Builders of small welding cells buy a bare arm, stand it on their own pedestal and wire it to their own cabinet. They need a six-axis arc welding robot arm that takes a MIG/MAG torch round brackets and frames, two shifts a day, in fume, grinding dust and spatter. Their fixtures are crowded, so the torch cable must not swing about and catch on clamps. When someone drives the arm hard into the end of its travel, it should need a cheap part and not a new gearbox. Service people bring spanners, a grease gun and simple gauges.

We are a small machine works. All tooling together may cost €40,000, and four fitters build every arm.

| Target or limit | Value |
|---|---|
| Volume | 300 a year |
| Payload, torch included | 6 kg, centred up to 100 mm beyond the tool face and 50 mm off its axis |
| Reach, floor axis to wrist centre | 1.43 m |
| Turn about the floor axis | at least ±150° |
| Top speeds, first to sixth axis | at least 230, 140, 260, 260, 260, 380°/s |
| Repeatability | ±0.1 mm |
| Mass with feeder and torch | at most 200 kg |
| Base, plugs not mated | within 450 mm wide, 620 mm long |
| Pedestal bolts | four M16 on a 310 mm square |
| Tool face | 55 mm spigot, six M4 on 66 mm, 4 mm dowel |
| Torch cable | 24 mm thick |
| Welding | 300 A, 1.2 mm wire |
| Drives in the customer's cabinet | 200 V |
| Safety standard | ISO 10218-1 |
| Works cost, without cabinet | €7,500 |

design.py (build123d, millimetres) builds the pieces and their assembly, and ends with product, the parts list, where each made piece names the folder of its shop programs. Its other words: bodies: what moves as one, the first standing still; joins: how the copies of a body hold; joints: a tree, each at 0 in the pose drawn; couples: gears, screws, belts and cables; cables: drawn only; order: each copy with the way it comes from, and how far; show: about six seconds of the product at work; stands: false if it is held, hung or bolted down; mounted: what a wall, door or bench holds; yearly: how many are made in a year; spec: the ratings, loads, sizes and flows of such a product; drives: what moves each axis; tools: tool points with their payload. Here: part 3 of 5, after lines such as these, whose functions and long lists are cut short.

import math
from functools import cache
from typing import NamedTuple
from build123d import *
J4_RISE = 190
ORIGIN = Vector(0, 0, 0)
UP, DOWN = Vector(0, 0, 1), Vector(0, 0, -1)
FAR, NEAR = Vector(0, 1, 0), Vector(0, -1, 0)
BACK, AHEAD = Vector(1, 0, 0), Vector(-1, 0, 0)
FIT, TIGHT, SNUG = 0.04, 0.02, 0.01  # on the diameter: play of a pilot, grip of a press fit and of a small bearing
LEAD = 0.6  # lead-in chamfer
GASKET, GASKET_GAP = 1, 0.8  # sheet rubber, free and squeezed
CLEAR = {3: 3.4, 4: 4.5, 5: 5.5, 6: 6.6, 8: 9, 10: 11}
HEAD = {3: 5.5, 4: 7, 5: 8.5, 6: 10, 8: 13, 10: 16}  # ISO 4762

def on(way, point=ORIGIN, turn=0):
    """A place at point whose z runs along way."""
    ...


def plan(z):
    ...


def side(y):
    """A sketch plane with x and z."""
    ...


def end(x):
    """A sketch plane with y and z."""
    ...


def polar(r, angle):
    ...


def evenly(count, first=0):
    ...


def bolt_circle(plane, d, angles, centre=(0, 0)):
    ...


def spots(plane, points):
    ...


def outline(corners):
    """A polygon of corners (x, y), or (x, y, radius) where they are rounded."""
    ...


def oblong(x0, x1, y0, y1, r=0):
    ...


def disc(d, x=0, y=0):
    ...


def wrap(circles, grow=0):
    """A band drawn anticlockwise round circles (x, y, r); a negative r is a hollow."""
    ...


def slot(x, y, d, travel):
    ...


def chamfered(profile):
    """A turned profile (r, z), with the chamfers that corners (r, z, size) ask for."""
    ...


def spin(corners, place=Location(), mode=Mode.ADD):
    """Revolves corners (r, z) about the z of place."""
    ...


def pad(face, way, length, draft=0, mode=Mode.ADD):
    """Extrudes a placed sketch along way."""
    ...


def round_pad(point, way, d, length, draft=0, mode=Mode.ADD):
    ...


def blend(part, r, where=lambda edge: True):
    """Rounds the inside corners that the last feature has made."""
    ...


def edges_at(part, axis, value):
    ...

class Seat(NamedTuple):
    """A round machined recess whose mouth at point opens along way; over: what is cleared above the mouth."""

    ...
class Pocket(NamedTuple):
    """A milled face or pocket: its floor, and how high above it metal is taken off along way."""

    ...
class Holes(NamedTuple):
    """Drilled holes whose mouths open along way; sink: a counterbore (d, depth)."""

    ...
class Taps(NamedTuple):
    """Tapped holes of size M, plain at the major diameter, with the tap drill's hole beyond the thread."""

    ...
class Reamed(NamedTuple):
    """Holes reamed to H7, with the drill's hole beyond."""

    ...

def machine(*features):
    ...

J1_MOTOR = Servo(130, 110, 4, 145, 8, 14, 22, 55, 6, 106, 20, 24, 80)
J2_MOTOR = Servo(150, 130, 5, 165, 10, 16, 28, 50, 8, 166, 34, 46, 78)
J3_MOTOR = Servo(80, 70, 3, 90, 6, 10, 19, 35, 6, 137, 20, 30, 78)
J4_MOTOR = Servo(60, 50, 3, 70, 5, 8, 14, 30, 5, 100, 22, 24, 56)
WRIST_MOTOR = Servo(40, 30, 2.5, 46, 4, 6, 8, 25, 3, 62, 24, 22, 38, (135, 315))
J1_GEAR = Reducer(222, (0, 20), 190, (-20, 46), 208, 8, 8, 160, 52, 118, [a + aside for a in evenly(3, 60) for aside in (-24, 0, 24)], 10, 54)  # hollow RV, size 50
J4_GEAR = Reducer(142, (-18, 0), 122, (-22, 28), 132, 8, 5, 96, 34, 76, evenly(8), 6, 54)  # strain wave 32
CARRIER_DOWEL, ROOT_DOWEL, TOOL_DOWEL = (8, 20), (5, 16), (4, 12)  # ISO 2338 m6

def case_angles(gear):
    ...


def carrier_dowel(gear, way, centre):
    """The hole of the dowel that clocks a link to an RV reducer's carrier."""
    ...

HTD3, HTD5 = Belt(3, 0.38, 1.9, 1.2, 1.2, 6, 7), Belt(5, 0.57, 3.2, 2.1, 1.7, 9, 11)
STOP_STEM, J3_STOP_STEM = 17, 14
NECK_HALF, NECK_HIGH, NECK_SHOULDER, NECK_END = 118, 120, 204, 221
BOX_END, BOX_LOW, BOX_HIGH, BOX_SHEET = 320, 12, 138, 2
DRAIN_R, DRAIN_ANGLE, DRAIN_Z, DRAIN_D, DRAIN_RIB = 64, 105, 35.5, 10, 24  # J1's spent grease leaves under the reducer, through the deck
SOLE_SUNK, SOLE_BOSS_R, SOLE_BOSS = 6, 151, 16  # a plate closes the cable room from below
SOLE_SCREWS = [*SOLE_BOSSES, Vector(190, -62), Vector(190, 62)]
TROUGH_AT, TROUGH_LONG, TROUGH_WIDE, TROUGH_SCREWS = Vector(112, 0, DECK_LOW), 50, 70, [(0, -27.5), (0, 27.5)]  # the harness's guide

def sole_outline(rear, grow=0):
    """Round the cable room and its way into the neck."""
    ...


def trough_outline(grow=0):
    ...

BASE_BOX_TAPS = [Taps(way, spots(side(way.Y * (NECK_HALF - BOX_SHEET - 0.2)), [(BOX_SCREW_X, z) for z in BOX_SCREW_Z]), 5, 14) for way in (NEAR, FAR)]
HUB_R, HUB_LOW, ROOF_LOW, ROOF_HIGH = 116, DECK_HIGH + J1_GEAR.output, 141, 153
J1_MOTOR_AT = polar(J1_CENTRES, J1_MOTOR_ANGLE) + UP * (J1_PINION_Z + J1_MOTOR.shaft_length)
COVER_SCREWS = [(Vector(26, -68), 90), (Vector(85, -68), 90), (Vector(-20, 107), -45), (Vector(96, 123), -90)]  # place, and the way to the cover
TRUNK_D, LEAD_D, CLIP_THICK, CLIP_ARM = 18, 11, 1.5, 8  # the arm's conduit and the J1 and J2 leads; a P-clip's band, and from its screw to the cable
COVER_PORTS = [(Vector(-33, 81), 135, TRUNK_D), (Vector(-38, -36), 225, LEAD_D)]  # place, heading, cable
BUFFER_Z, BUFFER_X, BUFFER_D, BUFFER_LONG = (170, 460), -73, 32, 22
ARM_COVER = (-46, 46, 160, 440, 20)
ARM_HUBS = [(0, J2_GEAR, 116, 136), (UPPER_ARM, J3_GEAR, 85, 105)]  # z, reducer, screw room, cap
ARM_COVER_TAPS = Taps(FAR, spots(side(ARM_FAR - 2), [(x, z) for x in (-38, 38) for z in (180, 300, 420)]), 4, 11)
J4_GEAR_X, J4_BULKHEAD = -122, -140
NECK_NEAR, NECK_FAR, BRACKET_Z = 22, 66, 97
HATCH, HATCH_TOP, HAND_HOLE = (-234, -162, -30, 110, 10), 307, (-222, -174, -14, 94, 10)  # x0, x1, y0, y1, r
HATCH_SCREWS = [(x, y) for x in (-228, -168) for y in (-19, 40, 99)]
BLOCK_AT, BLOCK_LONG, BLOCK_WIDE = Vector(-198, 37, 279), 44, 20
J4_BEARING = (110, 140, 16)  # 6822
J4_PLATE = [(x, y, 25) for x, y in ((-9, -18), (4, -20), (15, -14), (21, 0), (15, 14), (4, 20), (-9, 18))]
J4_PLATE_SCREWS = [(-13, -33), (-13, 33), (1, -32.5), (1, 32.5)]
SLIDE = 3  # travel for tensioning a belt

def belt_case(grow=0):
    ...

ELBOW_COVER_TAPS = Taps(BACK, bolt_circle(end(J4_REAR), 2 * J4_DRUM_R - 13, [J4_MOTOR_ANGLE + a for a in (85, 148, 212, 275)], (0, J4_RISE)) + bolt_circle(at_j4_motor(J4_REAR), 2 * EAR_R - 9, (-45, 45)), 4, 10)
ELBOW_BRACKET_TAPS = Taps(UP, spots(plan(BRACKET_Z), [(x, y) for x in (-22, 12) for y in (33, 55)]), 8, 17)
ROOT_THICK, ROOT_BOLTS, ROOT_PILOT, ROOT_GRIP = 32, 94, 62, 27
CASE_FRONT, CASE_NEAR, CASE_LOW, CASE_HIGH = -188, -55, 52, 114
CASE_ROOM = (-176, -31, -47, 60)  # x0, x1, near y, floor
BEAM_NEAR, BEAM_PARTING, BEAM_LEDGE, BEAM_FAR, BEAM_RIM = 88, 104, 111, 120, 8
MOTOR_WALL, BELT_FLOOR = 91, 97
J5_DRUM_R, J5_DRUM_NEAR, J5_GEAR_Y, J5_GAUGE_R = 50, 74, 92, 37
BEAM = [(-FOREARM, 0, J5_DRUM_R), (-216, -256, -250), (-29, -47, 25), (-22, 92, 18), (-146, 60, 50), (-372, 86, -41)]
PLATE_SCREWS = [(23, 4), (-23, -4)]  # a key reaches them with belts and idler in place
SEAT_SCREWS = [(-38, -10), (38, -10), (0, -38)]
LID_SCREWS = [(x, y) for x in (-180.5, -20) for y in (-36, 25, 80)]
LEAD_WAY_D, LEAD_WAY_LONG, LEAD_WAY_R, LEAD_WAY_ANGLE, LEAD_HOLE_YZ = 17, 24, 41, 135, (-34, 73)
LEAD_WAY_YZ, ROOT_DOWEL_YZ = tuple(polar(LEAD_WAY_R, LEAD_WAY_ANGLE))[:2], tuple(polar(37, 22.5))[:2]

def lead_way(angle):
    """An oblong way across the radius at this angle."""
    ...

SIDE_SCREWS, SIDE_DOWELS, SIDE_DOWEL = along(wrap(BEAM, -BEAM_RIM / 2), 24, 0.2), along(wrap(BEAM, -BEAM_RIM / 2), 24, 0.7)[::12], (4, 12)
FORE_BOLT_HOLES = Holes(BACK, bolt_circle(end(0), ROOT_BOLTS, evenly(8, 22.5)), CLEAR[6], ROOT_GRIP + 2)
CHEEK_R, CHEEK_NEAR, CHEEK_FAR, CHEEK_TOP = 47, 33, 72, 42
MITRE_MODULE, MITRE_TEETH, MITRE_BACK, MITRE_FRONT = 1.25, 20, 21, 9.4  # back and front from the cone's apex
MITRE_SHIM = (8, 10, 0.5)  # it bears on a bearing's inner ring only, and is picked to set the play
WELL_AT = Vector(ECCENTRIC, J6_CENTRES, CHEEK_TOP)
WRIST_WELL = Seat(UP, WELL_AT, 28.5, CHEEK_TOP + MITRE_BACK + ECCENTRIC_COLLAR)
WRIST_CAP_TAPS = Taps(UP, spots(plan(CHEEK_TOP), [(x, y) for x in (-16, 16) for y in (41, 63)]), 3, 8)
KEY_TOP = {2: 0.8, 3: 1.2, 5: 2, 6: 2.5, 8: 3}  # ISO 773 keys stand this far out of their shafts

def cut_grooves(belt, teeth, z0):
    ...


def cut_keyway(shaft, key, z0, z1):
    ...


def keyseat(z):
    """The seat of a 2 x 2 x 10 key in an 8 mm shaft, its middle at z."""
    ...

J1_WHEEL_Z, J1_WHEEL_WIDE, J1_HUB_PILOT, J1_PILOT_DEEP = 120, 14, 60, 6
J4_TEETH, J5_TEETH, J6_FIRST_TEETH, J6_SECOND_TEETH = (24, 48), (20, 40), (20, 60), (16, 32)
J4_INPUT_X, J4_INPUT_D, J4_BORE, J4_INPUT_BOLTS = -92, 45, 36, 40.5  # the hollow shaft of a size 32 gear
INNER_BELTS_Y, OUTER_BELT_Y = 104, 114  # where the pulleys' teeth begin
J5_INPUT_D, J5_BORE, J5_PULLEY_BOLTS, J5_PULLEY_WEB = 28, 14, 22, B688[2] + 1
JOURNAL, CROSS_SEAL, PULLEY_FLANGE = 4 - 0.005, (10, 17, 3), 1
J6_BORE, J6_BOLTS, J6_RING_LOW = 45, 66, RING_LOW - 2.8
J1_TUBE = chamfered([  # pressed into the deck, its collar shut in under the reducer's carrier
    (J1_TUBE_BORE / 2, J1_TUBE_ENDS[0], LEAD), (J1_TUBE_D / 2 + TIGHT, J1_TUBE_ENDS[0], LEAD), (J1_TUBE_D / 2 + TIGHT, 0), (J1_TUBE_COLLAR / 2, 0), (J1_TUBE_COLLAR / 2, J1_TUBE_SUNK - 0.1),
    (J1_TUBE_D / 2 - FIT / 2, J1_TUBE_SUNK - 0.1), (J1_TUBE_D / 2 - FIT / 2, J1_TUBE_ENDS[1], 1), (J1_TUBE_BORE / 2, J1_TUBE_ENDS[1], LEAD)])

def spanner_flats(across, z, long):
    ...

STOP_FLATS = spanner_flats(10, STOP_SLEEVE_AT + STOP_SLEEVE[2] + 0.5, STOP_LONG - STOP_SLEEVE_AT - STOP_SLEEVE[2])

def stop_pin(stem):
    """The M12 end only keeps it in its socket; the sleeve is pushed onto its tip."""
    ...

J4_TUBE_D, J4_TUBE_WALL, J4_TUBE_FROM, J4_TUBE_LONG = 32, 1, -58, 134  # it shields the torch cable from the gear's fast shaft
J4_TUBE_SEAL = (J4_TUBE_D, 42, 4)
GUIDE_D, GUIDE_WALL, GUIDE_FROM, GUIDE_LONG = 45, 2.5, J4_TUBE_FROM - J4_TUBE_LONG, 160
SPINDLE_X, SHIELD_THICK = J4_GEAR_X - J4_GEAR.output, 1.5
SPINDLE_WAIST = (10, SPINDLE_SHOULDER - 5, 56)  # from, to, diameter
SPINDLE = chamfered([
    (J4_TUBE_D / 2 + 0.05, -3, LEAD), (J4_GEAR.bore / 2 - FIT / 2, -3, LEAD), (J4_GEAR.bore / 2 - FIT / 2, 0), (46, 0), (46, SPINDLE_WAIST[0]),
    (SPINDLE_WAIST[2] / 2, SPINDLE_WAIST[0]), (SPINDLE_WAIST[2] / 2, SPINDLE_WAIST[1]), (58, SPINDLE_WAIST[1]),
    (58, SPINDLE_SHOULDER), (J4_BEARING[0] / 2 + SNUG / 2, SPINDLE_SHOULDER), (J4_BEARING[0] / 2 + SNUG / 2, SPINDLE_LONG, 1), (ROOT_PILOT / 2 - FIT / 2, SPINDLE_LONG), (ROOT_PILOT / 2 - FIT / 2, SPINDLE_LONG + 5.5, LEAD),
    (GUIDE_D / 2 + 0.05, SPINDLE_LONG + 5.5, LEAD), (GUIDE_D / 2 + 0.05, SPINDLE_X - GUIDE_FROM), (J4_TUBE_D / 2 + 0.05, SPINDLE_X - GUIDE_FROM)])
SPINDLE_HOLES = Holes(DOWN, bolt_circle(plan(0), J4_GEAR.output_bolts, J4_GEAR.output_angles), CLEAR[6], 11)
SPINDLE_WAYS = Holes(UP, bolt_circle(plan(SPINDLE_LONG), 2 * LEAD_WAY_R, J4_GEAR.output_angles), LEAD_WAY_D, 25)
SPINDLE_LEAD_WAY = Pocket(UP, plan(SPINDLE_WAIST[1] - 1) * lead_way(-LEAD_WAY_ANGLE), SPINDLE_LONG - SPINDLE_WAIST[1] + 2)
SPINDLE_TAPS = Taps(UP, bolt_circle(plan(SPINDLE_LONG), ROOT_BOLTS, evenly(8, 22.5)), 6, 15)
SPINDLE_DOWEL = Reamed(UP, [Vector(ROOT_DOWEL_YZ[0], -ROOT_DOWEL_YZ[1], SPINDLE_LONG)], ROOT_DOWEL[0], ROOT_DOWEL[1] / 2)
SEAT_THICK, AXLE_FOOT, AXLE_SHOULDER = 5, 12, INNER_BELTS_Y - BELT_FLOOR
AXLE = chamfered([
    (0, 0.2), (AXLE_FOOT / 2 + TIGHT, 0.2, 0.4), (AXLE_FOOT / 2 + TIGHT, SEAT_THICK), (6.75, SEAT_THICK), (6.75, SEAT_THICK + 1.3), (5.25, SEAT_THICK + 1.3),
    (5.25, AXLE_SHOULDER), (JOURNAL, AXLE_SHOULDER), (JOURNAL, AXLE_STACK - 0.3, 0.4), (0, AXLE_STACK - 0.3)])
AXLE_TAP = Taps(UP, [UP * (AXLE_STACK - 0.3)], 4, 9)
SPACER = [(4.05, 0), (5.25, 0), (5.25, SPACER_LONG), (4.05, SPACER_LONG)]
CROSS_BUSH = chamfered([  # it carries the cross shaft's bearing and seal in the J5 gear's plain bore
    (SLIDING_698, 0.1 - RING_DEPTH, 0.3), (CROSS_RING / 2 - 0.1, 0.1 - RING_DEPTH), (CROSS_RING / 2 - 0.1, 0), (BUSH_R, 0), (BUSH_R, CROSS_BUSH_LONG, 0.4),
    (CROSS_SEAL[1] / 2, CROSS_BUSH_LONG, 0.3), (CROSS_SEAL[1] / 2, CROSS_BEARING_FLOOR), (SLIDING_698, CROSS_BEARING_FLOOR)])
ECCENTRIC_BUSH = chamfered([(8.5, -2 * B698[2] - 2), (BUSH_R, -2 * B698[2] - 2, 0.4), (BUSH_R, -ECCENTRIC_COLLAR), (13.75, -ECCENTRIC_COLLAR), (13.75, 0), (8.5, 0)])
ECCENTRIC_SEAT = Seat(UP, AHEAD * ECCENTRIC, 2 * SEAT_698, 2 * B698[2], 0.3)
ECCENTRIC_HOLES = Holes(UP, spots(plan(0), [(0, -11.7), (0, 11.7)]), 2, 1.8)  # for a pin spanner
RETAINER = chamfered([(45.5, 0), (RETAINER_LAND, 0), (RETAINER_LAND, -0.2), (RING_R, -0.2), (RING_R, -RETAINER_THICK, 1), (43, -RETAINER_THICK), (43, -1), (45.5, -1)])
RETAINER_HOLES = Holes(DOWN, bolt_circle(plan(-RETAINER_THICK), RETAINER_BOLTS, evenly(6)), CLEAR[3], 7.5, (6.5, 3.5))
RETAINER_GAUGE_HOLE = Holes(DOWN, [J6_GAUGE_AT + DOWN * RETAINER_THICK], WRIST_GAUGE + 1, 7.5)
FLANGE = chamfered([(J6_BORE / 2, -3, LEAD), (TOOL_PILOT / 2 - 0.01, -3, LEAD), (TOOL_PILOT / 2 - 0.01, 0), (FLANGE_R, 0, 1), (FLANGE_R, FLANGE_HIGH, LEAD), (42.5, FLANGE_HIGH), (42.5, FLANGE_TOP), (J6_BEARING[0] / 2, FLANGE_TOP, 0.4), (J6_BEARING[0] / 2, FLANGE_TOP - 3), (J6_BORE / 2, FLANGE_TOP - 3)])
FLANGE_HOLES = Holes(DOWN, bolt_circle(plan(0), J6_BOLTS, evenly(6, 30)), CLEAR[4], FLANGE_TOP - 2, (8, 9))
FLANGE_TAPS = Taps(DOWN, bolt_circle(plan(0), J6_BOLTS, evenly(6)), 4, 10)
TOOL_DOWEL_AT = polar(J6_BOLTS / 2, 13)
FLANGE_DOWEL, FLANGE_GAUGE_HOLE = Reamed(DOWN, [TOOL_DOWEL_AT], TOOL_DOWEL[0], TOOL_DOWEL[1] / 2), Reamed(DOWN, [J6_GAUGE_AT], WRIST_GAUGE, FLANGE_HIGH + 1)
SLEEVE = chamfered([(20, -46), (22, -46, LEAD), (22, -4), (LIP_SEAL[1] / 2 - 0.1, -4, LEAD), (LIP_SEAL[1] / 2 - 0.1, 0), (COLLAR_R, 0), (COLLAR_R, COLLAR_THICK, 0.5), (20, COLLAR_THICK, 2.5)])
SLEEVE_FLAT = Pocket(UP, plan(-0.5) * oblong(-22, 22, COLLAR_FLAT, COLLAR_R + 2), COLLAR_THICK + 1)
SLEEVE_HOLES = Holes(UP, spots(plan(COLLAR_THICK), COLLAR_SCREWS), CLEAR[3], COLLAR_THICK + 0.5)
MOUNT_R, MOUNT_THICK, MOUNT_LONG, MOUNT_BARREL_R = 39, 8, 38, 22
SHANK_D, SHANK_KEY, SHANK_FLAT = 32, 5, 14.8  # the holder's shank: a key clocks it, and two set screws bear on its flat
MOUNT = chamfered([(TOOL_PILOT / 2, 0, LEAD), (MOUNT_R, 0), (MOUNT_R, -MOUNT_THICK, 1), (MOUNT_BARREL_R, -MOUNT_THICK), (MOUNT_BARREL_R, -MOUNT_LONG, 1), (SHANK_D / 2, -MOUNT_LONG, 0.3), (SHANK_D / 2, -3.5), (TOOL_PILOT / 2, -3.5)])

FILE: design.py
MOUNT_HOLES = Holes(DOWN, bolt_circle(plan(-MOUNT_THICK), J6_BOLTS, evenly(6)), CLEAR[4], MOUNT_THICK + 1)
MOUNT_DOWEL = Reamed(UP, [TOOL_DOWEL_AT], TOOL_DOWEL[0], MOUNT_THICK + 1)
MOUNT_TAPS = Taps(FAR, spots(side(MOUNT_BARREL_R), [(0, 9 - MOUNT_LONG), (0, 20 - MOUNT_LONG)]), 6, 9)

# The welding current runs inside: holder, socket, copper neck, diffuser, tip. Nut, sleeve, insulator shell and nozzle round it are dead.
HOLDER_LONG, NOSE_THREAD, NOSE_LONG, NUT_LONG = 157, 22, 10, 25  # M22 x 1
NECK_D, NECK_WALL, NECK_SLEEVE_D, NECK_BEND, NECK_RADIUS, NECK_LEGS = 14, 2.5, 17, 22, 80, (38, 35)
SOCKET_PLUG, SOCKET_KEY, SOCKET_COLLAR, SOCKET_LONG, SOCKET_DEEP = (16, 14), 3, 4, 10, 8
SOCKET = chamfered([
    (4, SOCKET_PLUG[1]), (SOCKET_PLUG[0] / 2 - FIT / 2, SOCKET_PLUG[1], LEAD), (SOCKET_PLUG[0] / 2 - FIT / 2, 0), (10.3, 0), (10.3, -SOCKET_COLLAR), (NECK_SLEEVE_D / 2, -SOCKET_COLLAR),
    (NECK_SLEEVE_D / 2, -SOCKET_LONG), (NECK_D / 2 + 0.05, -SOCKET_LONG), (NECK_D / 2 + 0.05, SOCKET_DEEP - SOCKET_LONG), (4, SOCKET_DEEP - SOCKET_LONG)])
SOCKET_KEYWAY = Pocket(BACK, end(6) * wrap([(0, 4, SOCKET_KEY / 2), (0, SOCKET_PLUG[1] + 2, SOCKET_KEY / 2)]), 2.5)  # brazed in a jig, in the plane of the bend
NECK_THREAD, NECK_TAPPED, STUB_THREAD = 10, 11, (0, 7.5)  # M10 x 1
DIFFUSER_D, DIFFUSER_STUB, DIFFUSER_SHOULDER, DIFFUSER_THREAD, DIFFUSER_LONG, TIP_TAPPED = 15, 10, 28, (31, 39), 52, 7.5
INSULATOR_THREAD, NOZZLE_THREAD, INSULATOR_COLLAR, INSULATOR_LONG = 12, 16, 3, 13  # both of pitch 1
STUB_RELIEF, DIFFUSER_RELIEF = NECK_THREAD - 1.6, INSULATOR_THREAD - 1.6
GAS_BORE, GAS_BORE_END = 6, 44  # the gas flows round the wire's liner
DIFFUSER = chamfered([  # M12 x 1 for the nozzle's insulator, M6 for the tip
    (GAS_BORE / 2, 0), (NECK_THREAD / 2, 0, LEAD), (NECK_THREAD / 2, STUB_THREAD[1]), (STUB_RELIEF / 2, STUB_THREAD[1]), (STUB_RELIEF / 2, DIFFUSER_STUB), (DIFFUSER_D / 2, DIFFUSER_STUB),
    (DIFFUSER_D / 2, DIFFUSER_SHOULDER), (DIFFUSER_RELIEF / 2, DIFFUSER_SHOULDER), (DIFFUSER_RELIEF / 2, DIFFUSER_THREAD[0]),
    (INSULATOR_THREAD / 2, DIFFUSER_THREAD[0]), (INSULATOR_THREAD / 2, DIFFUSER_THREAD[1], 0.6), (5, DIFFUSER_THREAD[1]),
    (5, DIFFUSER_LONG, LEAD), (3, DIFFUSER_LONG), (3, DIFFUSER_LONG - TIP_TAPPED), (2.5, DIFFUSER_LONG - TIP_TAPPED), (2.5, GAS_BORE_END), (GAS_BORE / 2, GAS_BORE_END)])
DIFFUSER_FLATS = spanner_flats(13, DIFFUSER_SHOULDER - 7, 7)
DIFFUSER_PORTS = Holes(BACK, [Vector(5, 0, 42.5)], 2.5, 11)
NOZZLE_LONG, NOZZLE_BORE, NOZZLE_TAPPED, NOZZLE_CHAMBER = 53, 13, 12, 15
NOZZLE = [
    (NOZZLE_THREAD / 2, 0), (10, 0), (10, NOZZLE_LONG - 20), (8, NOZZLE_LONG), (NOZZLE_BORE / 2, NOZZLE_LONG), (NOZZLE_BORE / 2, NOZZLE_CHAMBER),
    (NOZZLE_THREAD / 2 - 0.5, NOZZLE_CHAMBER), (NOZZLE_THREAD / 2 - 0.5, NOZZLE_TAPPED), (NOZZLE_THREAD / 2, NOZZLE_TAPPED)]


def turned(profile, *features):
    with BuildPart() as part:
        spin(profile)
        machine(*features)
    return part.part


def make_j1_tube():
    return turned(J1_TUBE)


def make_stop_pin():
    return turned(stop_pin(STOP_STEM), *STOP_FLATS)


def make_j3_stop_pin():
    return turned(stop_pin(J3_STOP_STEM), *STOP_FLATS)


def make_spindle():
    return turned(SPINDLE, SPINDLE_HOLES, SPINDLE_WAYS, SPINDLE_LEAD_WAY, SPINDLE_TAPS, SPINDLE_DOWEL)


def make_guide_tube():
    return turned([(GUIDE_D / 2 - GUIDE_WALL, 0), (GUIDE_D / 2, 0), (GUIDE_D / 2, GUIDE_LONG), (GUIDE_D / 2 - GUIDE_WALL, GUIDE_LONG)])


def make_j4_tube():
    return make_ring(J4_TUBE_D - 2 * J4_TUBE_WALL, J4_TUBE_D, J4_TUBE_LONG)


def make_cross_bush():
    return turned(CROSS_BUSH)


def make_eccentric_bush():
    return turned(ECCENTRIC_BUSH, ECCENTRIC_SEAT, ECCENTRIC_HOLES)


def make_axle():
    return turned(AXLE, AXLE_TAP)


def make_spacer():
    return turned(SPACER)


def make_retainer():
    return turned(RETAINER, RETAINER_HOLES, RETAINER_GAUGE_HOLE)


def make_flange():
    return turned(FLANGE, FLANGE_HOLES, FLANGE_TAPS, FLANGE_DOWEL, FLANGE_GAUGE_HOLE)


def make_sleeve():
    return turned(SLEEVE, SLEEVE_FLAT, SLEEVE_HOLES)


def make_torch_mount():
    with BuildPart() as part:
        spin(MOUNT)
        cut_keyway(SHANK_D, SHANK_KEY, -MOUNT_LONG, 0)
        machine(MOUNT_HOLES, MOUNT_DOWEL, MOUNT_TAPS)
    return part.part


def make_neck_socket():
    return turned(SOCKET, SOCKET_KEYWAY)


def make_diffuser():
    return turned(DIFFUSER, DIFFUSER_PORTS, *DIFFUSER_FLATS)


def make_nozzle():
    return turned(NOZZLE)


NECK_WAY = Vector(math.sin(math.radians(NECK_BEND)), 0, -math.cos(math.radians(NECK_BEND)))
NECK_KNEE = Vector(NECK_RADIUS * (1 + NECK_WAY.Z), 0, -NECK_LEGS[0] - NECK_RADIUS * NECK_WAY.X)
NECK_TIP = NECK_KNEE + NECK_WAY * NECK_LEGS[1]


def swan_neck(outside, bore, start=0):
    with BuildPart() as part:
        with BuildLine():
            Line(DOWN * start, DOWN * NECK_LEGS[0])
            TangentArc(DOWN * NECK_LEGS[0], NECK_KNEE, tangent=DOWN)
            Line(NECK_KNEE, NECK_TIP)
        with BuildSketch(plan(-start)):
            Circle(outside / 2)
            Circle(bore / 2, mode=Mode.SUBTRACT)
        sweep()
    return part.part


def make_torch_neck():
    with BuildPart() as part:
        add(swan_neck(NECK_D, NECK_D - 2 * NECK_WALL))
        machine(Seat(NECK_WAY, NECK_TIP, NECK_THREAD, NECK_TAPPED))
    return part.part


# ------------------------------------------------------------------ Sheet pieces and covers


class Plate(NamedTuple):
    """A flat piece: its laser-cut outline and openings, on z = 0."""

    rim: Face
    openings: list
    thickness: float

    def taps(self, size, points):
        return Taps(UP, spots(plan(self.thickness), points), size, self.thickness + 2)

    def build(self, *features):
        with BuildPart() as part:
            pad(self.rim, UP, self.thickness)
            for opening in self.openings:
                pad(opening, UP, self.thickness, mode=Mode.SUBTRACT)
            machine(*features)
        return part.part


def holes_for(size, points):
    return [disc(CLEAR[size], *tuple(p)[:2]) for p in points]


def arm_cap(d):
    return Plate(disc(d), holes_for(4, bolt_circle(plan(0), d - 10, evenly(4, 45))), 2)


def pressure_ring(gear, room):
    """It spreads the carrier screws' preload over the aluminium hub."""
    return Plate(disc(room - 1), [disc(gear.output_bolts - 2.5 * gear.output_screw), *holes_for(gear.output_screw, bolt_circle(plan(0), gear.output_bolts, gear.output_angles))], 5)


LOWER_CAP, UPPER_CAP = (arm_cap(cap) for _, _, _, cap in ARM_HUBS)
J2_PRESSURE_RING, J3_PRESSURE_RING = (pressure_ring(gear, room) for _, gear, room, _ in ARM_HUBS)
ARM_COVER_PLATE = Plate(oblong(*ARM_COVER), holes_for(4, [(p.X, p.Z) for p in ARM_COVER_TAPS.points]), 2)
BELT_COVER_HOLES = holes_for(4, [(p.Y, p.Z) for p in ELBOW_COVER_TAPS.points])
BELT_COVER = Plate(belt_case(0.5), [disc(J4_TUBE_SEAL[1], 0, J4_RISE), *BELT_COVER_HOLES], 4)
HOOD_LID = Plate(oblong(*HATCH), holes_for(4, HATCH_SCREWS), 3)

LID = Plate(oblong(CASE_FRONT + 2, -4, CASE_NEAR + 1, BEAM_FAR + 16, 4), holes_for(3, LID_SCREWS), 4)
WRIST_CAP = Plate(oblong(-21, 21, CHEEK_NEAR + 2, CHEEK_FAR - 2, 3), holes_for(3, WRIST_CAP_TAPS.points), 3)
# Gaskets keep fume and grinding dust from belts and motors, and the grease in the wrist
BELT_GASKET = Plate(BELT_COVER.rim, [belt_case(-11), *BELT_COVER_HOLES], GASKET)
HOOD_GASKET = Plate(HOOD_LID.rim, [oblong(*HAND_HOLE), *HOOD_LID.openings], GASKET)
LID_GASKET = Plate(oblong(CASE_FRONT + 2, -14, CASE_NEAR + 1, BEAM_PARTING, 4), [oblong(*CASE_ROOM[:3], MOTOR_WALL, 6), *LID.openings], GASKET)
CAP_GASKET = Plate(WRIST_CAP.rim, [disc(WRIST_WELL.d, WELL_AT.X, WELL_AT.Y), *WRIST_CAP.openings], GASKET)
BOTTOM_PLATE = Plate(sole_outline(NECK_SHOULDER - 2, -0.5), holes_for(4, SOLE_SCREWS), 2)
BOTTOM_GASKET = Plate(BOTTOM_PLATE.rim, [wrap([(0, 0, SOLE_BOSS_R - 8), (142, -65, -10), (186, -47, 8), (186, 47, 8), (142, 65, -10)]), *BOTTOM_PLATE.openings], GASKET)
SHIELD = Plate(  # between spindle and forearm, it shuts the leads' slot
    wrap([(0, 0, J4_BEARING[0] / 2), (*LEAD_HOLE_YZ, LEAD_WAY_LONG / 2 + 4)]),
    [disc(ROOT_PILOT + 0.3), disc(ROOT_DOWEL[0] + 0.5, *ROOT_DOWEL_YZ), lead_way(LEAD_WAY_ANGLE), *holes_for(6, [(p.Y, p.Z) for p in FORE_BOLT_HOLES.points])],
    SHIELD_THICK)
BRACKET_THICK, PAD_THICK, BUSH_D, BUSH_COLLAR = 6, 3, 9, 2
FEEDER_AT, VALVE_AT = Vector(216, 0, BRACKET_Z + BRACKET_THICK + PAD_THICK), Vector(100, -22, BRACKET_Z + BRACKET_THICK)
FEEDER_FOOT = oblong(-54, 94, -68, 24, 8)
FEEDER_SCREWS, VALVE_SCREWS = [(x, y) for x in (-42, 82) for y in (-56, 12)], [(-15, 0), (15, 0)]
BRACKET = Plate(
    outline([(-34, -76, 8), (314, -76, 8), (314, 34, 8), (130, 34, 40), (45, 68, 20), (-34, 68, 8)]),
    [*holes_for(8, ELBOW_BRACKET_TAPS.points), *[disc(BUSH_D, FEEDER_AT.X + x, y) for x, y in FEEDER_SCREWS], *holes_for(4, [VALVE_AT + p for p in VALVE_SCREWS]), oblong(4, 62, -56, 8, 10), oblong(194, 278, -54, 10, 10)],
    BRACKET_THICK)
FEEDER_PAD = Plate(FEEDER_FOOT, [disc(BUSH_D, *p) for p in FEEDER_SCREWS], PAD_THICK)  # keeps the welding current out of the arm's bearings
J4_MOTOR_PLATE = Plate(wrap(J4_PLATE, -2), [disc(J4_MOTOR.spigot + 0.3)], 8)
J4_MOTOR_PLATE_TAPS = J4_MOTOR_PLATE.taps(6, J4_PLATE_SCREWS), J4_MOTOR_PLATE.taps(J4_MOTOR.screw, [polar(J4_MOTOR.bolts / 2, a) for a in J4_MOTOR.corners])
WRIST_MOTOR_PLATE = Plate(oblong(-29, 29, -21, 21, 3), [disc(WRIST_MOTOR.spigot + 0.3)], 6)
WRIST_MOTOR_PLATE_TAPS = WRIST_MOTOR_PLATE.taps(5, PLATE_SCREWS), WRIST_MOTOR_PLATE.taps(WRIST_MOTOR.screw, [polar(WRIST_MOTOR.bolts / 2, -a) for a in WRIST_MOTOR.corners])
IDLER_SEAT = Plate(wrap([(0, 0, 13), (38, 10, 8), (0, 38, 8), (-38, 10, 8)]), [slot(x, -z, CLEAR[4], SLIDE) for x, z in SEAT_SCREWS], SEAT_THICK)
IDLER_SEAT_HOLE = Reamed(UP, [UP * SEAT_THICK], AXLE_FOOT, SEAT_THICK + 1)
BELT_FLANGE = Plate(disc(55), [disc(CLEAR[3])], 1.5)  # it goes on after the belt, and clamps the J6 pulley


def make_lower_cap():
    return LOWER_CAP.build()


def make_upper_cap():
    return UPPER_CAP.build()


def make_arm_cover():
    return ARM_COVER_PLATE.build()


def make_belt_cover():
    return BELT_COVER.build()


def make_lid():
    return LID.build()


def make_wrist_cap():
    return WRIST_CAP.build()


def make_j2_pressure_ring():
    return J2_PRESSURE_RING.build()


def make_j3_pressure_ring():
    return J3_PRESSURE_RING.build()


def make_hood_lid():
    return HOOD_LID.build()


def make_dust_shield():
    return SHIELD.build()


def make_belt_gasket():
    return BELT_GASKET.build()


def make_hood_gasket():
    return HOOD_GASKET.build()


def make_lid_gasket():
    return LID_GASKET.build()


def make_cap_gasket():
    return CAP_GASKET.build()


def make_feeder_bracket():
    return BRACKET.build()


def make_feeder_pad():
    return FEEDER_PAD.build()


def make_j4_motor_plate():
    return J4_MOTOR_PLATE.build(*J4_MOTOR_PLATE_TAPS)


def make_wrist_motor_plate():
    return WRIST_MOTOR_PLATE.build(*WRIST_MOTOR_PLATE_TAPS)


def make_belt_flange():
    return BELT_FLANGE.build()


def make_bottom_plate():
    return BOTTOM_PLATE.build()


def make_bottom_gasket():
    return BOTTOM_GASKET.build()


def make_idler_seat():
    return IDLER_SEAT.build(IDLER_SEAT_HOLE)


HOOD_BEND, PANEL_BEND = 6, 2
MAIN_SOCKET, ARM_SOCKET = (-62, 66), (8, 66)  # y, z on the panel
SOCKET_WINDOW, SOCKET_SCREWS = (36, 66), [(y, z) for y in (-16, 16) for z in (-41.5, 41.5)]
BOARD_AT, BOARD_SIZE, BOARD_SCREWS = (74, 52), (44, 56), [(y, z) for y in (-18, 18) for z in (-24, 24)]
BOARD_HOLE, BOARD_THICK = 3.2, 1.6
BATTERY_AT, BATTERY_SCREWS = (74, 108), [(-32, 0), (32, 0)]
PANEL_HALF = NECK_HALF - BOX_SHEET
BOX_HATCH, BOX_LID_SCREWS, CLINCH_HOLE = oblong(238, 308, -76, 76, 6), [(x, y) for x in (242, 304) for y in (-86, 86)], 5.4  # the battery is changed through it
BOX_LID = Plate(oblong(230, 316, -95, 95, 5), holes_for(4, BOX_LID_SCREWS), BOX_SHEET)
CORES_D = 14  # the trunk's cores where they run loose
CLAMP_AT, CLAMP_SCREWS = Vector(238, -20, BOX_LOW + BOX_SHEET), [(0, -18), (0, 18)]
CLAMP_HIGH, CLAMP_BORES = 31, [(-14, LEAD_D), (-1.5, LEAD_D), (12.5, CORES_D)]  # y and diameter


def make_box_lid():
    return BOX_LID.build()


def box_openings():
    return [BOX_HATCH, *[disc(CLINCH_HOLE, *p) for p in BOX_LID_SCREWS]]


def make_connector_box():
    """The hood: top and both sides."""
    with BuildPart() as part:
        inner = [(-PANEL_HALF, BOX_LOW), (-PANEL_HALF, BOX_HIGH - BOX_SHEET, HOOD_BEND), (PANEL_HALF, BOX_HIGH - BOX_SHEET, HOOD_BEND), (PANEL_HALF, BOX_LOW)]
        outer = [(NECK_HALF, BOX_LOW), (NECK_HALF, BOX_HIGH, HOOD_BEND + BOX_SHEET), (-NECK_HALF, BOX_HIGH, HOOD_BEND + BOX_SHEET), (-NECK_HALF, BOX_LOW)]
        pad(end(NECK_SHOULDER) * outline(inner + outer), BACK, BOX_END - NECK_SHOULDER)
        machine(*[Holes(taps.way, [p + taps.way * (BOX_SHEET + 0.2) for p in taps.points], CLEAR[5], 3) for taps in BASE_BOX_TAPS])
        for opening in box_openings():
            pad(plan(BOX_HIGH) * opening, DOWN, BOX_SHEET, mode=Mode.SUBTRACT)
    return part.part


def panel_openings():
    windows = [oblong(y - SOCKET_WINDOW[0] / 2, y + SOCKET_WINDOW[0] / 2, z - SOCKET_WINDOW[1] / 2, z + SOCKET_WINDOW[1] / 2, 2) for y, z in (MAIN_SOCKET, ARM_SOCKET)]
    sockets = holes_for(4, [(y + u, z + v) for y, z in (MAIN_SOCKET, ARM_SOCKET) for u, v in SOCKET_SCREWS])
    board = [disc(4.2, BOARD_AT[0] + u, BOARD_AT[1] + v) for u, v in BOARD_SCREWS]
    return windows + sockets + board + holes_for(3, [(BATTERY_AT[0] + u, BATTERY_AT[1] + v) for u, v in BATTERY_SCREWS])


def make_connector_panel():
    """The box's back wall and floor."""
    with BuildPart() as part:
        inner, outer = PANEL_BEND, PANEL_BEND + BOX_SHEET
        pad(side(-PANEL_HALF) * outline([(NECK_SHOULDER, BOX_LOW), (BOX_END, BOX_LOW, outer), (BOX_END, BOX_HIGH), (BOX_END - BOX_SHEET, BOX_HIGH), (BOX_END - BOX_SHEET, BOX_LOW + BOX_SHEET, inner), (NECK_SHOULDER, BOX_LOW + BOX_SHEET)]), FAR, 2 * PANEL_HALF)
        pad(end(0) * outline([(-PANEL_HALF, 0), (PANEL_HALF, 0), (PANEL_HALF, BOX_HIGH - BOX_SHEET, HOOD_BEND), (-PANEL_HALF, BOX_HIGH - BOX_SHEET, HOOD_BEND)]), BACK, 400, mode=Mode.INTERSECT)
        for opening in panel_openings():
            pad(end(BOX_END) * opening, AHEAD, BOX_SHEET, mode=Mode.SUBTRACT)
        machine(Holes(UP, [CLAMP_AT + p for p in CLAMP_SCREWS], CLEAR[5], BOX_SHEET + 1))
    return part.part


def make_battery_board():
    w, h = BOARD_SIZE
    return Plate(oblong(-w / 2, w / 2, -h / 2, h / 2), [disc(BOARD_HOLE, *p) for p in BOARD_SCREWS], BOARD_THICK).build()


TROUGH_HIGH, TROUGH_FLOOR, TROUGH_WAY = 20, 2.5, 40
TROUGH_FLARE = [(-TROUGH_LONG / 2 - 9, TROUGH_WAY / 2 + 9, 8), (8 - TROUGH_LONG / 2, TROUGH_WAY / 2, 30), (TROUGH_LONG / 2 - 8, TROUGH_WAY / 2, 30), (TROUGH_LONG / 2 + 9, TROUGH_WAY / 2 + 9, 8)]
TROUGH_CHANNEL = Pocket(UP, plan(TROUGH_FLOOR - TROUGH_HIGH) * outline([*TROUGH_FLARE, *[(-x, -y, r) for x, y, r in TROUGH_FLARE]]), TROUGH_HIGH)
TROUGH_HOLES = Holes(DOWN, spots(plan(-TROUGH_HIGH), TROUGH_SCREWS), CLEAR[4], TROUGH_HIGH + 1, (8, 4.5))


def make_harness_guide():
    """A trough with flared mouths, in which the sleeved harness turns freely; its z = 0 lies under the deck."""
    with BuildPart() as part:
        pad(trough_outline(), DOWN, TROUGH_HIGH)
        machine(TROUGH_CHANNEL, TROUGH_HOLES)
    return part.part


SIDE_FLANGE, SIDE_HIGH, SIDE_CROWN, SIDE_HOLLOW, SIDE_SKIN, SIDE_ROUND = 5, 12, -8, -10.5, 2.5, 3
SIDE_COVER_HOLES = Holes(FAR, spots(side(SIDE_FLANGE), SIDE_SCREWS), CLEAR[4], SIDE_FLANGE + 1)
SIDE_COVER_DOWELS = Reamed(FAR, spots(side(SIDE_FLANGE), SIDE_DOWELS), SIDE_DOWEL[0], SIDE_FLANGE + 0.5)
SIDE_COVER_ROOM = Pocket(NEAR, side(SIDE_HIGH - SIDE_SKIN) * wrap(BEAM, SIDE_HOLLOW), SIDE_HIGH)


def make_side_cover():
    """The crowned cover over the wrist's belts; its y = 0 lies on the beam's rim."""
    with BuildPart() as part:
        pad(side(SIDE_FLANGE) * wrap(BEAM, SIDE_CROWN), FAR, SIDE_HIGH - SIDE_FLANGE)
        fillet(edges_at(part, FAR, SIDE_HIGH), SIDE_ROUND)
        pad(side(0) * wrap(BEAM), FAR, SIDE_FLANGE)
        machine(SIDE_COVER_ROOM, SIDE_COVER_HOLES, SIDE_COVER_DOWELS)
    return part.part


COVER = [(170, -96, 14), (170, 76, 24), (132, 114, 20), (0, 114, 20), (-52, 62, 20), (-52, -22, 16), (-15, -59, 16), (108, -59, 6), (108, -96, 14)]
COVER_HIGH, COVER_WALL, COVER_CROWN, COVER_DRAFT = 75, 3, 99, 1
HUMP, HUMP_HIGH, HUMP_R, HUMP_EDGE = (-36, 28, -51, 79), 140, 62, 24  # x0, x1, y0, y1 of the hump over the harness's loops


def port_place(at, heading):
    return on(UP, at, heading - 90)


def port(d, grow=0):
    """A slot open to the cover's rim, so that the cover lifts off its cables."""
    half, top = d / 2 + 3 + grow, CLIP_THICK + d + 3 + grow
    return outline([(-half - 0.5, 0), (half + 0.5, 0), (half, top, half - 1), (-half, top, half - 1)])


def cover_hump(wall):
    """The round-topped hump over J1 in which the harness's loops stand free."""
    x0, x1, y0, y1 = HUMP
    with BuildPart() as part:
        pad(oblong(x0 + wall, x1 - wall, y0 + wall, y1 - wall), UP, HUMP_HIGH - wall, COVER_DRAFT)
        fillet(edges_at(part, UP, HUMP_HIGH - wall).filter_by(Axis.X), HUMP_R - wall)
        fillet(part.edges().filter_by(Axis.X, reverse=True) - edges_at(part, UP, 0), HUMP_EDGE - wall)
    return part.part


def cover_body(wall=0):
    """The cover's outside, or its room inside a wall."""
    with BuildPart() as part:
        pad(Face(outline(COVER).outer_wire().offset_2d(-wall)) if wall else outline(COVER), UP, COVER_HIGH - wall, COVER_DRAFT)
        chamfer(edges_at(part, UP, COVER_HIGH - wall), 8 - 0.6 * wall)
        fillet(edges_at(part, UP, COVER_HIGH - wall) + edges_at(part, UP, COVER_HIGH - 8 - 0.4 * wall), 5 - wall)
        spin([(0, 0), (48 - wall, 0), (46 - wall, COVER_CROWN - wall, 5 - wall), (0, COVER_CROWN - wall)], Pos(J1_MOTOR_AT.X, J1_MOTOR_AT.Y, 0))
        blend(part, 1.5 + wall)
        add(cover_hump(wall))
        blend(part, 1.5 + wall)
    return part.part


@cache
def cover_moulding():
    with BuildPart() as part:
        add(cover_body())
        for (x, y, _), heading in COVER_SCREWS:
            inward = polar(1, heading)
            pad(wrap([(x, y, 8), (x + 10 * inward.X, y + 10 * inward.Y, 10)]), UP, 4, COVER_DRAFT)
            round_pad(Vector(x, y, 4), DOWN, CLEAR[5] + 0.2, 4, COVER_DRAFT, Mode.SUBTRACT)
        add(cover_body(COVER_WALL), mode=Mode.SUBTRACT)
    return part.part


def make_table_cover():
    """The angular cover over the J1 motor and the harness's loops; its z = 0 lies on the deck."""
    with BuildPart() as part:
        add(cover_moulding())
        for at, heading, d in COVER_PORTS:
            pad(port_place(at, heading) * (side(1) * port(d)), -polar(1, heading), COVER_WALL + 2, mode=Mode.SUBTRACT)
    return part.part


# ------------------------------------------------------------------ Bought parts


@cache
def make_screw(size, length, button=False):
    """ISO 4762 cap screw, or ISO 7380 button head."""
    key = {3: 2.5, 4: 3, 5: 4, 6: 5, 8: 6, 10: 8}[size] - button * {3: 0.5, 4: 0.5, 5: 1}.get(size, 1)
    r, high = (0.95 * size, 0.55 * size) if button else (HEAD[size] / 2, size)
    crown = [(r, 0.15 * high), (0.9 * r, 0.45 * high), (0.42 * r, high)] if button else [(r, 0.9 * high), (0.9 * r, high)]
    tip = min(0.12 * size, 0.6)
    with BuildPart() as part:
        spin([(0, -length), (size / 2 - tip, -length), (size / 2, tip - length), (size / 2, 0), (r, 0), *crown, (0, high)])
        with BuildSketch(plan(high)):
            RegularPolygon(key / 2, 6, major_radius=False)
        extrude(amount=-0.55 * high, mode=Mode.SUBTRACT)
    return part.part


def make_set_screw(size, length):
    """ISO 4026."""
    with BuildPart() as part:
        spin(chamfered([(0, -length), (size / 2, -length, 0.12 * size), (size / 2, 0), (0, 0)]))
        with BuildSketch():
            RegularPolygon(size / 4, 6, major_radius=False)
        extrude(amount=-0.39 * length, mode=Mode.SUBTRACT)
    return part.part


def make_ring(bore, outside, width):
    return turned([(bore / 2, 0), (outside / 2, 0), (outside / 2, width), (bore / 2, width)])


def bearing_split(size):
    return size[0] + 0.32 * (size[1] - size[0])


def make_inner_ring(size):
    return make_ring(size[0], bearing_split(size), size[2])


def make_outer_ring(size):
    bore, outside, width = bearing_split(size) / 2 + 0.05, size[1] / 2, size[2]
    return turned(chamfered([(bore, 0), (outside, 0, 0.3), (outside, width, 0.3), (bore, width)]))


def make_lip_seal(bore, outside, width):
    """Its open side faces +z."""
    r, big, wall = bore / 2, outside / 2, width / 4
    return turned([(r, 0), (big, 0), (big, width), (big - wall, width), (big - wall, wall), (r + 1.6 * wall, wall), (r + 1.2 * wall, width - wall), (r, width - wall)])


def make_o_ring(bore):
    with BuildPart() as part:
        Torus(bore / 2 + 1, 1)
    return part.part


def make_dowel(d, length):
    return turned(chamfered([(0, 0), (d / 2, 0, d / 10), (d / 2, length, d / 10), (0, length)]))


def make_clinch_nut():
    return turned([(2, -0.9), (CLINCH_HOLE / 2, -0.9), (CLINCH_HOLE / 2, 0), (3.95, 0), (3.95, 2), (2, 2)])


def make_key():
    with BuildPart() as part:
        pad(keyseat(0).floor, BACK, 2)
    return part.part


def motor_section(motor):
    """The frame's square, notched at the corners for the screws."""
    half = motor.frame / 2
    notch = motor.bolts / 2 * math.sqrt(0.5) - HEAD[motor.screw] / 2 - 1
    corner = [(half, notch - 0.04 * half, 0.05 * half), (notch, notch, 0.1 * half), (notch - 0.04 * half, half, 0.05 * half)]
    return outline([(*tuple(Vector(x, y).rotate(Axis.Z, a))[:2], r) for a in evenly(4) for x, y, r in corner])


def motor_socket(motor):
    """Where the hybrid lead plugs in: on the motor's +x side."""
    return Vector(motor.frame / 2 + max(0.12 * motor.frame, 9), 0, 0.11 * motor.frame - motor.stator)


def make_stator(motor):
    """Flange, housing, winding and both bearings; z = 0 is the flange's face."""
    half, bore, end_wall = motor.frame / 2, 0.26 * motor.frame, motor.flange + 2
    with BuildPart() as part:
        pad(oblong(-half, half, -half, half, 0.125 * motor.frame), DOWN, motor.flange)
        pad(motor_section(motor), DOWN, motor.stator)
        spin(chamfered([(0, 0), (motor.spigot / 2 - FIT / 2, 0), (motor.spigot / 2 - FIT / 2, motor.spigot_length, 0.5), (0, motor.spigot_length)]))
        socket = motor_socket(motor)
        pad(end(half - 1) * oblong(-0.15 * motor.frame, 0.15 * motor.frame, socket.Z - 0.1 * motor.frame, socket.Z + 0.1 * motor.frame, 2), BACK, socket.X - half + 1)
        shaft = motor.shaft / 2 + 0.03
        spin([(0, 9), (shaft, 9), (shaft, -end_wall), (bore, -end_wall), (bore, 8 - motor.stator), (shaft, 8 - motor.stator), (shaft, -motor.stator), (0, -motor.stator)], mode=Mode.SUBTRACT)
        machine(Holes(UP, bolt_circle(plan(0), motor.bolts, motor.corners), CLEAR[motor.screw], motor.flange + 0.1))
    return part.part


def make_brake(motor):
    """The 24 V spring brake in its grey housing."""
    with BuildPart() as part:
        pad(plan(-motor.stator) * motor_section(motor), DOWN, motor.brake)
        chamfer(edges_at(part, UP, -motor.stator - motor.brake), 0.02 * motor.frame)
        round_pad(DOWN * motor.stator, DOWN, motor.shaft + 1, motor.brake, mode=Mode.SUBTRACT)
        round_pad(DOWN * (motor.stator + 4), DOWN, 0.6 * motor.frame, 6, mode=Mode.SUBTRACT)
    return part.part


def make_encoder(motor):
    """The absolute encoder under its cap, with its terminal box."""
    top, r = -motor.stator - motor.brake, motor.cap_d / 2
    with BuildPart() as part:
        spin([(0, top), (r, top), (r - 1, top - motor.cap, 0.08 * r), (0, top - motor.cap)])
        if motor not in (J1_MOTOR, WRIST_MOTOR):
            box = oblong(-0.5 * r, 0.5 * r, 0, 1.12 * r, 3) if motor is not J2_MOTOR else Rot(0, 0, -50) * oblong(-1.15 * r, 0.75 * r, 0, 1.15 * r, 3)
            pad(plan(top - 0.25 * motor.cap) * box, DOWN, 0.7 * motor.cap)
        round_pad(UP * top, DOWN, 1.3 * r, 0.5 * motor.cap, mode=Mode.SUBTRACT)
    return part.part


def shaft_tap(motor):
    return Taps(UP, [UP * motor.shaft_length], 5, 15)


def make_rotor(motor):
    """Shaft with its key, magnets, brake disc and encoder disc."""
    r, core, back = motor.shaft / 2 - 0.01, 0.26 * motor.frame - 0.6, -motor.stator - motor.brake
    with BuildPart() as part:
        spin(chamfered([(0, motor.shaft_length), (r, motor.shaft_length, 0.5), (r, -motor.flange - 2.1), (core, -motor.flange - 2.1), (core, 8.1 - motor.stator), (r, 8.1 - motor.stator), (r, back - 4), (0, back - 4)]))
        round_pad(DOWN * (motor.stator + 4.5), DOWN, 0.6 * motor.frame - 2, 5)
        round_pad(UP * (back - 4), DOWN, 0.55 * motor.cap_d, 2)
        width = motor.key / 2 - 0.02
        pad(plan(motor.spigot_length + 4) * oblong(0, motor.shaft / 2 + KEY_TOP[motor.key], -width, width), UP, motor.shaft_length - motor.spigot_length - 6)
        if motor in (J2_MOTOR, J3_MOTOR):
            machine(shaft_tap(motor))
    return part.part


def main_bearings(gear):
    """Bore, outside and width of a reducer's output bearings, and where each begins."""
    if gear.flange[0] < 0:
        return (gear.output_d - 4, gear.pilot - 3, 8), [gear.case[1] - 10]
    return (gear.output_d - 0.1 * gear.pilot, gear.pilot - 14, 10), [gear.case[0] + 3, gear.case[1] - 13]


def make_reducer_case(gear):
    """The pin ring of a cycloidal reducer, or the circular spline and housing of a strain-wave gear."""
    (inner, outer, width), starts = main_bearings(gear)
    r, lip, (z0, z1), (f0, f1) = gear.pilot / 2 - FIT / 2, gear.output_d / 2 + 0.5, gear.case, gear.flange
    with BuildPart() as part:
        spin(chamfered([(lip, z0), (r, z0, 0.5), (r, f0), (gear.flange_d / 2, f0), (gear.flange_d / 2, f1), (r, f1), (r, z1, 0.5), (lip, z1)]))
        if f0 < 0:
            spin([(wave_shaft(gear) / 2 + 0.05, z0), (lip + 1, z0), (lip + 1, z0 + 3), (wave_shaft(gear) / 2 + 0.05, z0 + 3)])
        for z in starts:
            round_pad(UP * z, UP, outer, width, mode=Mode.SUBTRACT)
        machine(Holes(UP, bolt_circle(plan(f1), gear.bolts, case_angles(gear)), CLEAR[gear.screw], f1 - f0 + 0.1))
    return part.part


def make_main_bearing(gear):
    """An angular-contact or crossed roller bearing of a reducer."""
    (inner, outer, width), _ = main_bearings(gear)
    return make_ring(inner + 0.06, outer, width)


def wave_shaft(gear):
    return J4_INPUT_D if gear is J4_GEAR else J5_INPUT_D


def output_taps(gear):
    return Taps(UP, bolt_circle(plan(gear.output), gear.output_bolts, gear.output_angles), gear.output_screw, 2 * gear.output_screw)


def make_reducer_output(gear):
    """The carrier with its cranks and discs, or the flexspline with its output flange."""
    (inner, outer, width), starts = main_bearings(gear)
    z0 = gear.case[0] + (4 if gear.flange[0] < 0 else 1)
    with BuildPart() as part:
        spin(chamfered([(gear.bore / 2, z0), (gear.output_d / 2 - FIT / 2, z0), (gear.output_d / 2 - FIT / 2, gear.output, 0.5), (gear.bore / 2, gear.output)]))
        for z in starts:
            spin([(inner / 2, z - 0.05), (outer / 2, z - 0.05), (outer / 2, z + width + 0.05), (inner / 2, z + width + 0.05)], mode=Mode.SUBTRACT)
        if gear.flange[0] < 0:
            round_pad(UP * z0, UP, inner - 3, 0.5 * gear.case[1] - z0, mode=Mode.SUBTRACT)
        else:
            machine(carrier_dowel(gear, UP, UP * gear.output))
        if gear is J1_GEAR:
            round_pad(UP * z0, UP, 86.1, 13, mode=Mode.SUBTRACT)
            round_pad(UP * (z0 + 8), UP, 92.1, 5, mode=Mode.SUBTRACT)
            spin([(46, -2), (gear.output_d / 2, -2), (gear.output_d / 2, 24), (46, 24)], mode=Mode.SUBTRACT)  # the discs' room, which the grease enters along the cranks
            machine(Holes(DOWN, bolt_circle(plan(z0), gear.output_bolts, evenly(3)), 20, -z0))
            machine(Holes(UP, [polar(DRAIN_R, -DRAIN_ANGLE) + UP * gear.output], DRAIN_D, gear.output - 22))
        machine(output_taps(gear))
    return part.part


J1_INPUT_TAPS = Taps(DOWN, bolt_circle(plan(HUB_LOW - J1_WHEEL_Z), 75, evenly(6)), 5, 10)
J4_INPUT_TAPS = Taps(DOWN, bolt_circle(plan(J4_GEAR_X - J4_INPUT_X), J4_INPUT_BOLTS, evenly(6)), 3, 9)
J5_INPUT_TAPS = Taps(DOWN, bolt_circle(plan(J5_GEAR_Y - INNER_BELTS_Y), J5_PULLEY_BOLTS, evenly(4)), 3, 7.5)


def make_centre_gear():
    """The hollow input of the J1 reducer."""
    face = HUB_LOW - J1_WHEEL_Z
    return turned(chamfered([(27, face - 4), (J1_HUB_PILOT / 2 - FIT / 2, face - 4, 0.5), (J1_HUB_PILOT / 2 - FIT / 2, face), (43, face), (43, -10.9), (46, -10.9), (46, -6.1), (27, -6.1)]), J1_INPUT_TAPS)


def make_input_gear(gear, motor, motor_face):
    """The input pinion of an RV reducer, bored for the motor's shaft; motor_face is the z of the motor's flange."""
    start, bottom, r = motor_face + motor.spigot_length + 3, motor_face + motor.shaft_length, gear.bore / 2 - 0.05
    with BuildPart() as part:
        spin([(motor.shaft / 2, start), (r, start), (r, bottom + 5), (gear.bore / 4, bottom + 5), (gear.bore / 4, gear.output - 6), (0, gear.output - 6), (0, bottom), (motor.shaft / 2, bottom)])
        cut_keyway(motor.shaft, motor.key, start, bottom)
        machine(Holes(UP, [UP * (gear.output - 6)], CLEAR[5], gear.output - 5 - bottom))
    return part.part


def make_wave_generator(gear, taps, bore):
    """The hollow input shaft of a strain-wave gear, with its cam and flexible bearing."""
    (inner, _, _), _ = main_bearings(gear)
    face, r, cam, z0 = taps.points[0].Z, wave_shaft(gear) / 2 - FIT / 2, inner / 2 - 1.6, gear.case[0] + 4.2
    with BuildPart() as part:
        spin(chamfered([(bore / 2, face), (r, face, 0.4), (r, z0), (cam, z0), (cam, z0 + 9), (r, z0 + 9), (r, 0.5 * gear.case[1] - 0.1), (bore / 2, 0.5 * gear.case[1] - 0.1)]))
        machine(taps)
    return part.part


def pulley_tap(motor, start):
    return Taps(BACK, [Vector(motor.shaft / 2 + KEY_TOP[motor.key] + motor.screw - 1, 0, start - 4.5)], motor.screw - 1, motor.screw - 1)


def make_motor_pulley(belt, teeth, motor, start):
    """A flanged stock pulley, in its motor's coordinates; its teeth begin at start."""
    r, hub = belt.tip(teeth), pulley_tap(motor, start).points[0].X
    with BuildPart() as part:
        spin([(motor.shaft / 2, start - 8), (hub, start - 8), (hub, start - 1), (r + 2.4, start - 1), (r + 2.4, start), (r, start), (r, start + belt.face), (r + 2.4, start + belt.face), (r + 2.4, start + belt.face + 1), (motor.shaft / 2, start + belt.face + 1)])
        cut_grooves(belt, teeth, start)
        cut_keyway(motor.shaft, motor.key, start - 8, start + belt.face + 1)
        machine(pulley_tap(motor, start))
    return part.part


def make_j6_pulley():
    """A steel stock pulley with one flange; z = 0 is where its teeth begin."""
    r, low, high = HTD5.tip(J6_SECOND_TEETH[1]), -PULLEY_FLANGE, HTD5.face
    with BuildPart() as part:
        spin([(4, low), (r + 2.4, low), (r + 2.4, 0), (r, 0), (r, high), (4, high)])
        cut_grooves(HTD5, J6_SECOND_TEETH[1], 0)
        cut_keyway(8, 2, low, high)
    return part.part


def make_belt(belt, teeth, centres):
    """A toothed belt, drawn as its back."""
    circles = [(*centre, belt.tip(n)) for centre, n in zip(centres, teeth)]
    return Plate(wrap(circles, belt.back), [wrap(circles, 0.02)], belt.width).build()


def make_mitre_gear():
    """One of a lapped pair of mitre gears; z = 0 is the apex of its pitch cone."""
    pitch, virtual, alpha = MITRE_TEETH / 2, MITRE_TEETH * math.sqrt(2), math.radians(20)
    involute = lambda a: math.tan(a) - a

    def corner(h, side_, size):
        angle = (math.pi / 2 - 0.01 / MITRE_MODULE) / virtual + involute(alpha) - involute(math.acos(min(virtual / 2 * math.cos(alpha) / (virtual / 2 + h), 1)))
        r = pitch + h * math.sqrt(0.5)
        return (polar(r, side_ * math.degrees(angle) * math.sqrt(2)) + UP * (pitch - h * math.sqrt(0.5))) * size

    def tooth_end(size):
        flank = lambda s: [corner(h, s, size) for h in (-1.6, -0.6, 0.2, 1)]
        points = flank(-1) + flank(1)[::-1]
        middle = Vector(pitch, 0, pitch) * size
        normal = Vector(1, 0, 1).normalized()
        return Wire.make_polygon([p * (middle.dot(normal) / p.dot(normal)) for p in points])

    root, toe, heel = Vector(pitch - 1.25 * math.sqrt(0.5), pitch + 1.25 * math.sqrt(0.5)), 0.7 * MITRE_MODULE, MITRE_MODULE
    with BuildPart() as part:
        spin([(4, MITRE_FRONT), (7, MITRE_FRONT), tuple(root * toe), tuple(root * heel), (8.5, 15), (8.5, MITRE_BACK - MITRE_SHIM[2]), (4, MITRE_BACK - MITRE_SHIM[2])])
        tooth = Solid.make_loft([tooth_end(toe + 0.005), tooth_end(heel - 0.005)], ruled=True)
        add([Rot(0, 0, a) * tooth for a in evenly(MITRE_TEETH)])
        cut_keyway(8, 2, 0, MITRE_BACK)
    return part.part


def make_buffer():
    """A polyurethane buffer with an M8 stud."""
    r = BUFFER_D / 2
    return turned([(0, -14), (4, -14), (4, 0), (r, 0), (r, BUFFER_LONG, 4), (0, BUFFER_LONG)])


def make_gland():
    bore = TRUNK_D / 2 + 0.2
    with BuildPart() as part:
        spin([(bore, -9), (12.5, -9), (12.5, 0), (13, 0), (13, 16), (11, 22), (bore, 22)])
        with BuildSketch():
            RegularPolygon(14.5, 6, major_radius=False)
            Circle(bore, mode=Mode.SUBTRACT)
        extrude(amount=5)
    return part.part


CONNECTOR_D, CONNECTOR_ENDS, CONNECTOR_X, BLOCK_HALF, BLOCK_GAP = 15, (-16, 38), (11, -11), 10.5, 1
CONNECTOR_BODY, CONNECTOR_AT = CONNECTOR_D - 1, BLOCK_AT + UP * (BLOCK_HALF + BLOCK_GAP / 2)


def make_connector_block():
    """Half of a twin clamp for the wrist leads' plug pairs, whose axes lie along y in z = 0."""
    with BuildPart() as part:
        pad(plan(-BLOCK_GAP / 2) * oblong(-BLOCK_LONG / 2, BLOCK_LONG / 2, -BLOCK_WIDE / 2, BLOCK_WIDE / 2, 2), DOWN, BLOCK_HALF)
        for x in CONNECTOR_X:
            round_pad(Vector(x, -BLOCK_WIDE / 2, 0), FAR, CONNECTOR_BODY, BLOCK_WIDE, mode=Mode.SUBTRACT)
        round_pad(ORIGIN, DOWN, CLEAR[4], BLOCK_HALF + BLOCK_GAP, mode=Mode.SUBTRACT)
    return part.part


def make_wrist_connector():
    """A keyed socket and plug, mated and locked by their bayonet ring, each with its cable grip."""
    (z0, z1), body, ring = CONNECTOR_ENDS, CONNECTOR_BODY / 2, CONNECTOR_D / 2
    return turned([(0, z0), (5, z0), (body, z0 + 5), (body, 13), (ring, 13), (ring, 23), (body, 23), (body, z1 - 5), (5, z1), (0, z1)])


def make_blanking_plug(hole, wall):
    return turned([(0, -wall - 1.5), (hole / 2 + 0.4, -wall - 1.5), (hole / 2 + 1.2, -wall), (hole / 2, -wall), (hole / 2, 0), (hole / 2 + 2, 0), (hole / 2 + 2, 2, 1), (0, 2)])


def make_tube_bush(bore, tube, outside):
    """A ribbed nylon bush for the mouth of a cable tube."""
    seat = tube / 2 + 0.04
    return turned([(bore / 2, -3, 2), (outside / 2, -3, 0.8), (outside / 2, 0), (seat, 0), (seat, 9), (seat - 0.6, 10), (bore / 2, 10, 1)])


def make_port_grommet(d):
    """A slit grommet that slides into a slot of the turntable cover."""
    with BuildPart() as part:
        pad(side(0.1) * port(d), NEAR, COVER_WALL + 0.7)
        pad(side(0.1) * port(d, 2), FAR, 1.5)
        pad(side(-COVER_WALL - 0.6) * port(d, 2), NEAR, 1.5)
        round_pad(Vector(0, 2, CLIP_THICK + d / 2), NEAR, d, COVER_WALL + 5, mode=Mode.SUBTRACT)
    return part.part


def clip_eye(d):
    return Vector(d / 2 + CLIP_ARM, 0, CLIP_THICK + d / 2)


def make_p_clip(d):
    """A rubber-lined P-clip; its screw is on z, and the cable runs along y."""
    x, _, r = clip_eye(d)
    with BuildPart() as part:
        pad(side(-6) * outline([(-6, 0), (x + r, 0, r - 0.5), (x + r, 2 * r, r - 0.5), (x - r, 2 * r, r - 0.5), (x - r, CLIP_THICK, 1), (-6, CLIP_THICK)]), FAR, 12)
        round_pad(clip_eye(d) + NEAR * 6, FAR, d, 12, mode=Mode.SUBTRACT)
        round_pad(ORIGIN, UP, 5.3, CLIP_THICK, mode=Mode.SUBTRACT)
    return part.part


CLAMP_TAPS = Taps(DOWN, spots(plan(0), CLAMP_SCREWS), 5, 12)

def make_harness_clamp():
    """A three-way clamp with rubber inserts, drawn shut."""
    with BuildPart() as part:
        pad(oblong(-7, 7, -26, 26, 3), UP, CLAMP_HIGH + 12)
        for y, d in CLAMP_BORES:
            round_pad(Vector(-7, y, CLAMP_HIGH), BACK, d, 14, mode=Mode.SUBTRACT)
        machine(CLAMP_TAPS)
    return part.part


WRIST_LEAD_D, TIE_X, TIE_ANGLES = 7, -207, (105, 122)
WAIST_LEAD_R = (SPINDLE_WAIST[2] + WRIST_LEAD_D) / 2 + 0.5


def make_cable_tie():
    """It binds the wrist leads to the spindle's waist."""
    circles = [(0, 0, SPINDLE_WAIST[2] / 2), *[(*tuple(polar(WAIST_LEAD_R - 3, a))[:2], WRIST_LEAD_D / 2 + 3.5) for a in TIE_ANGLES]]
    return Plate(wrap(circles, 1.3), [wrap(circles)], 4.8).build()
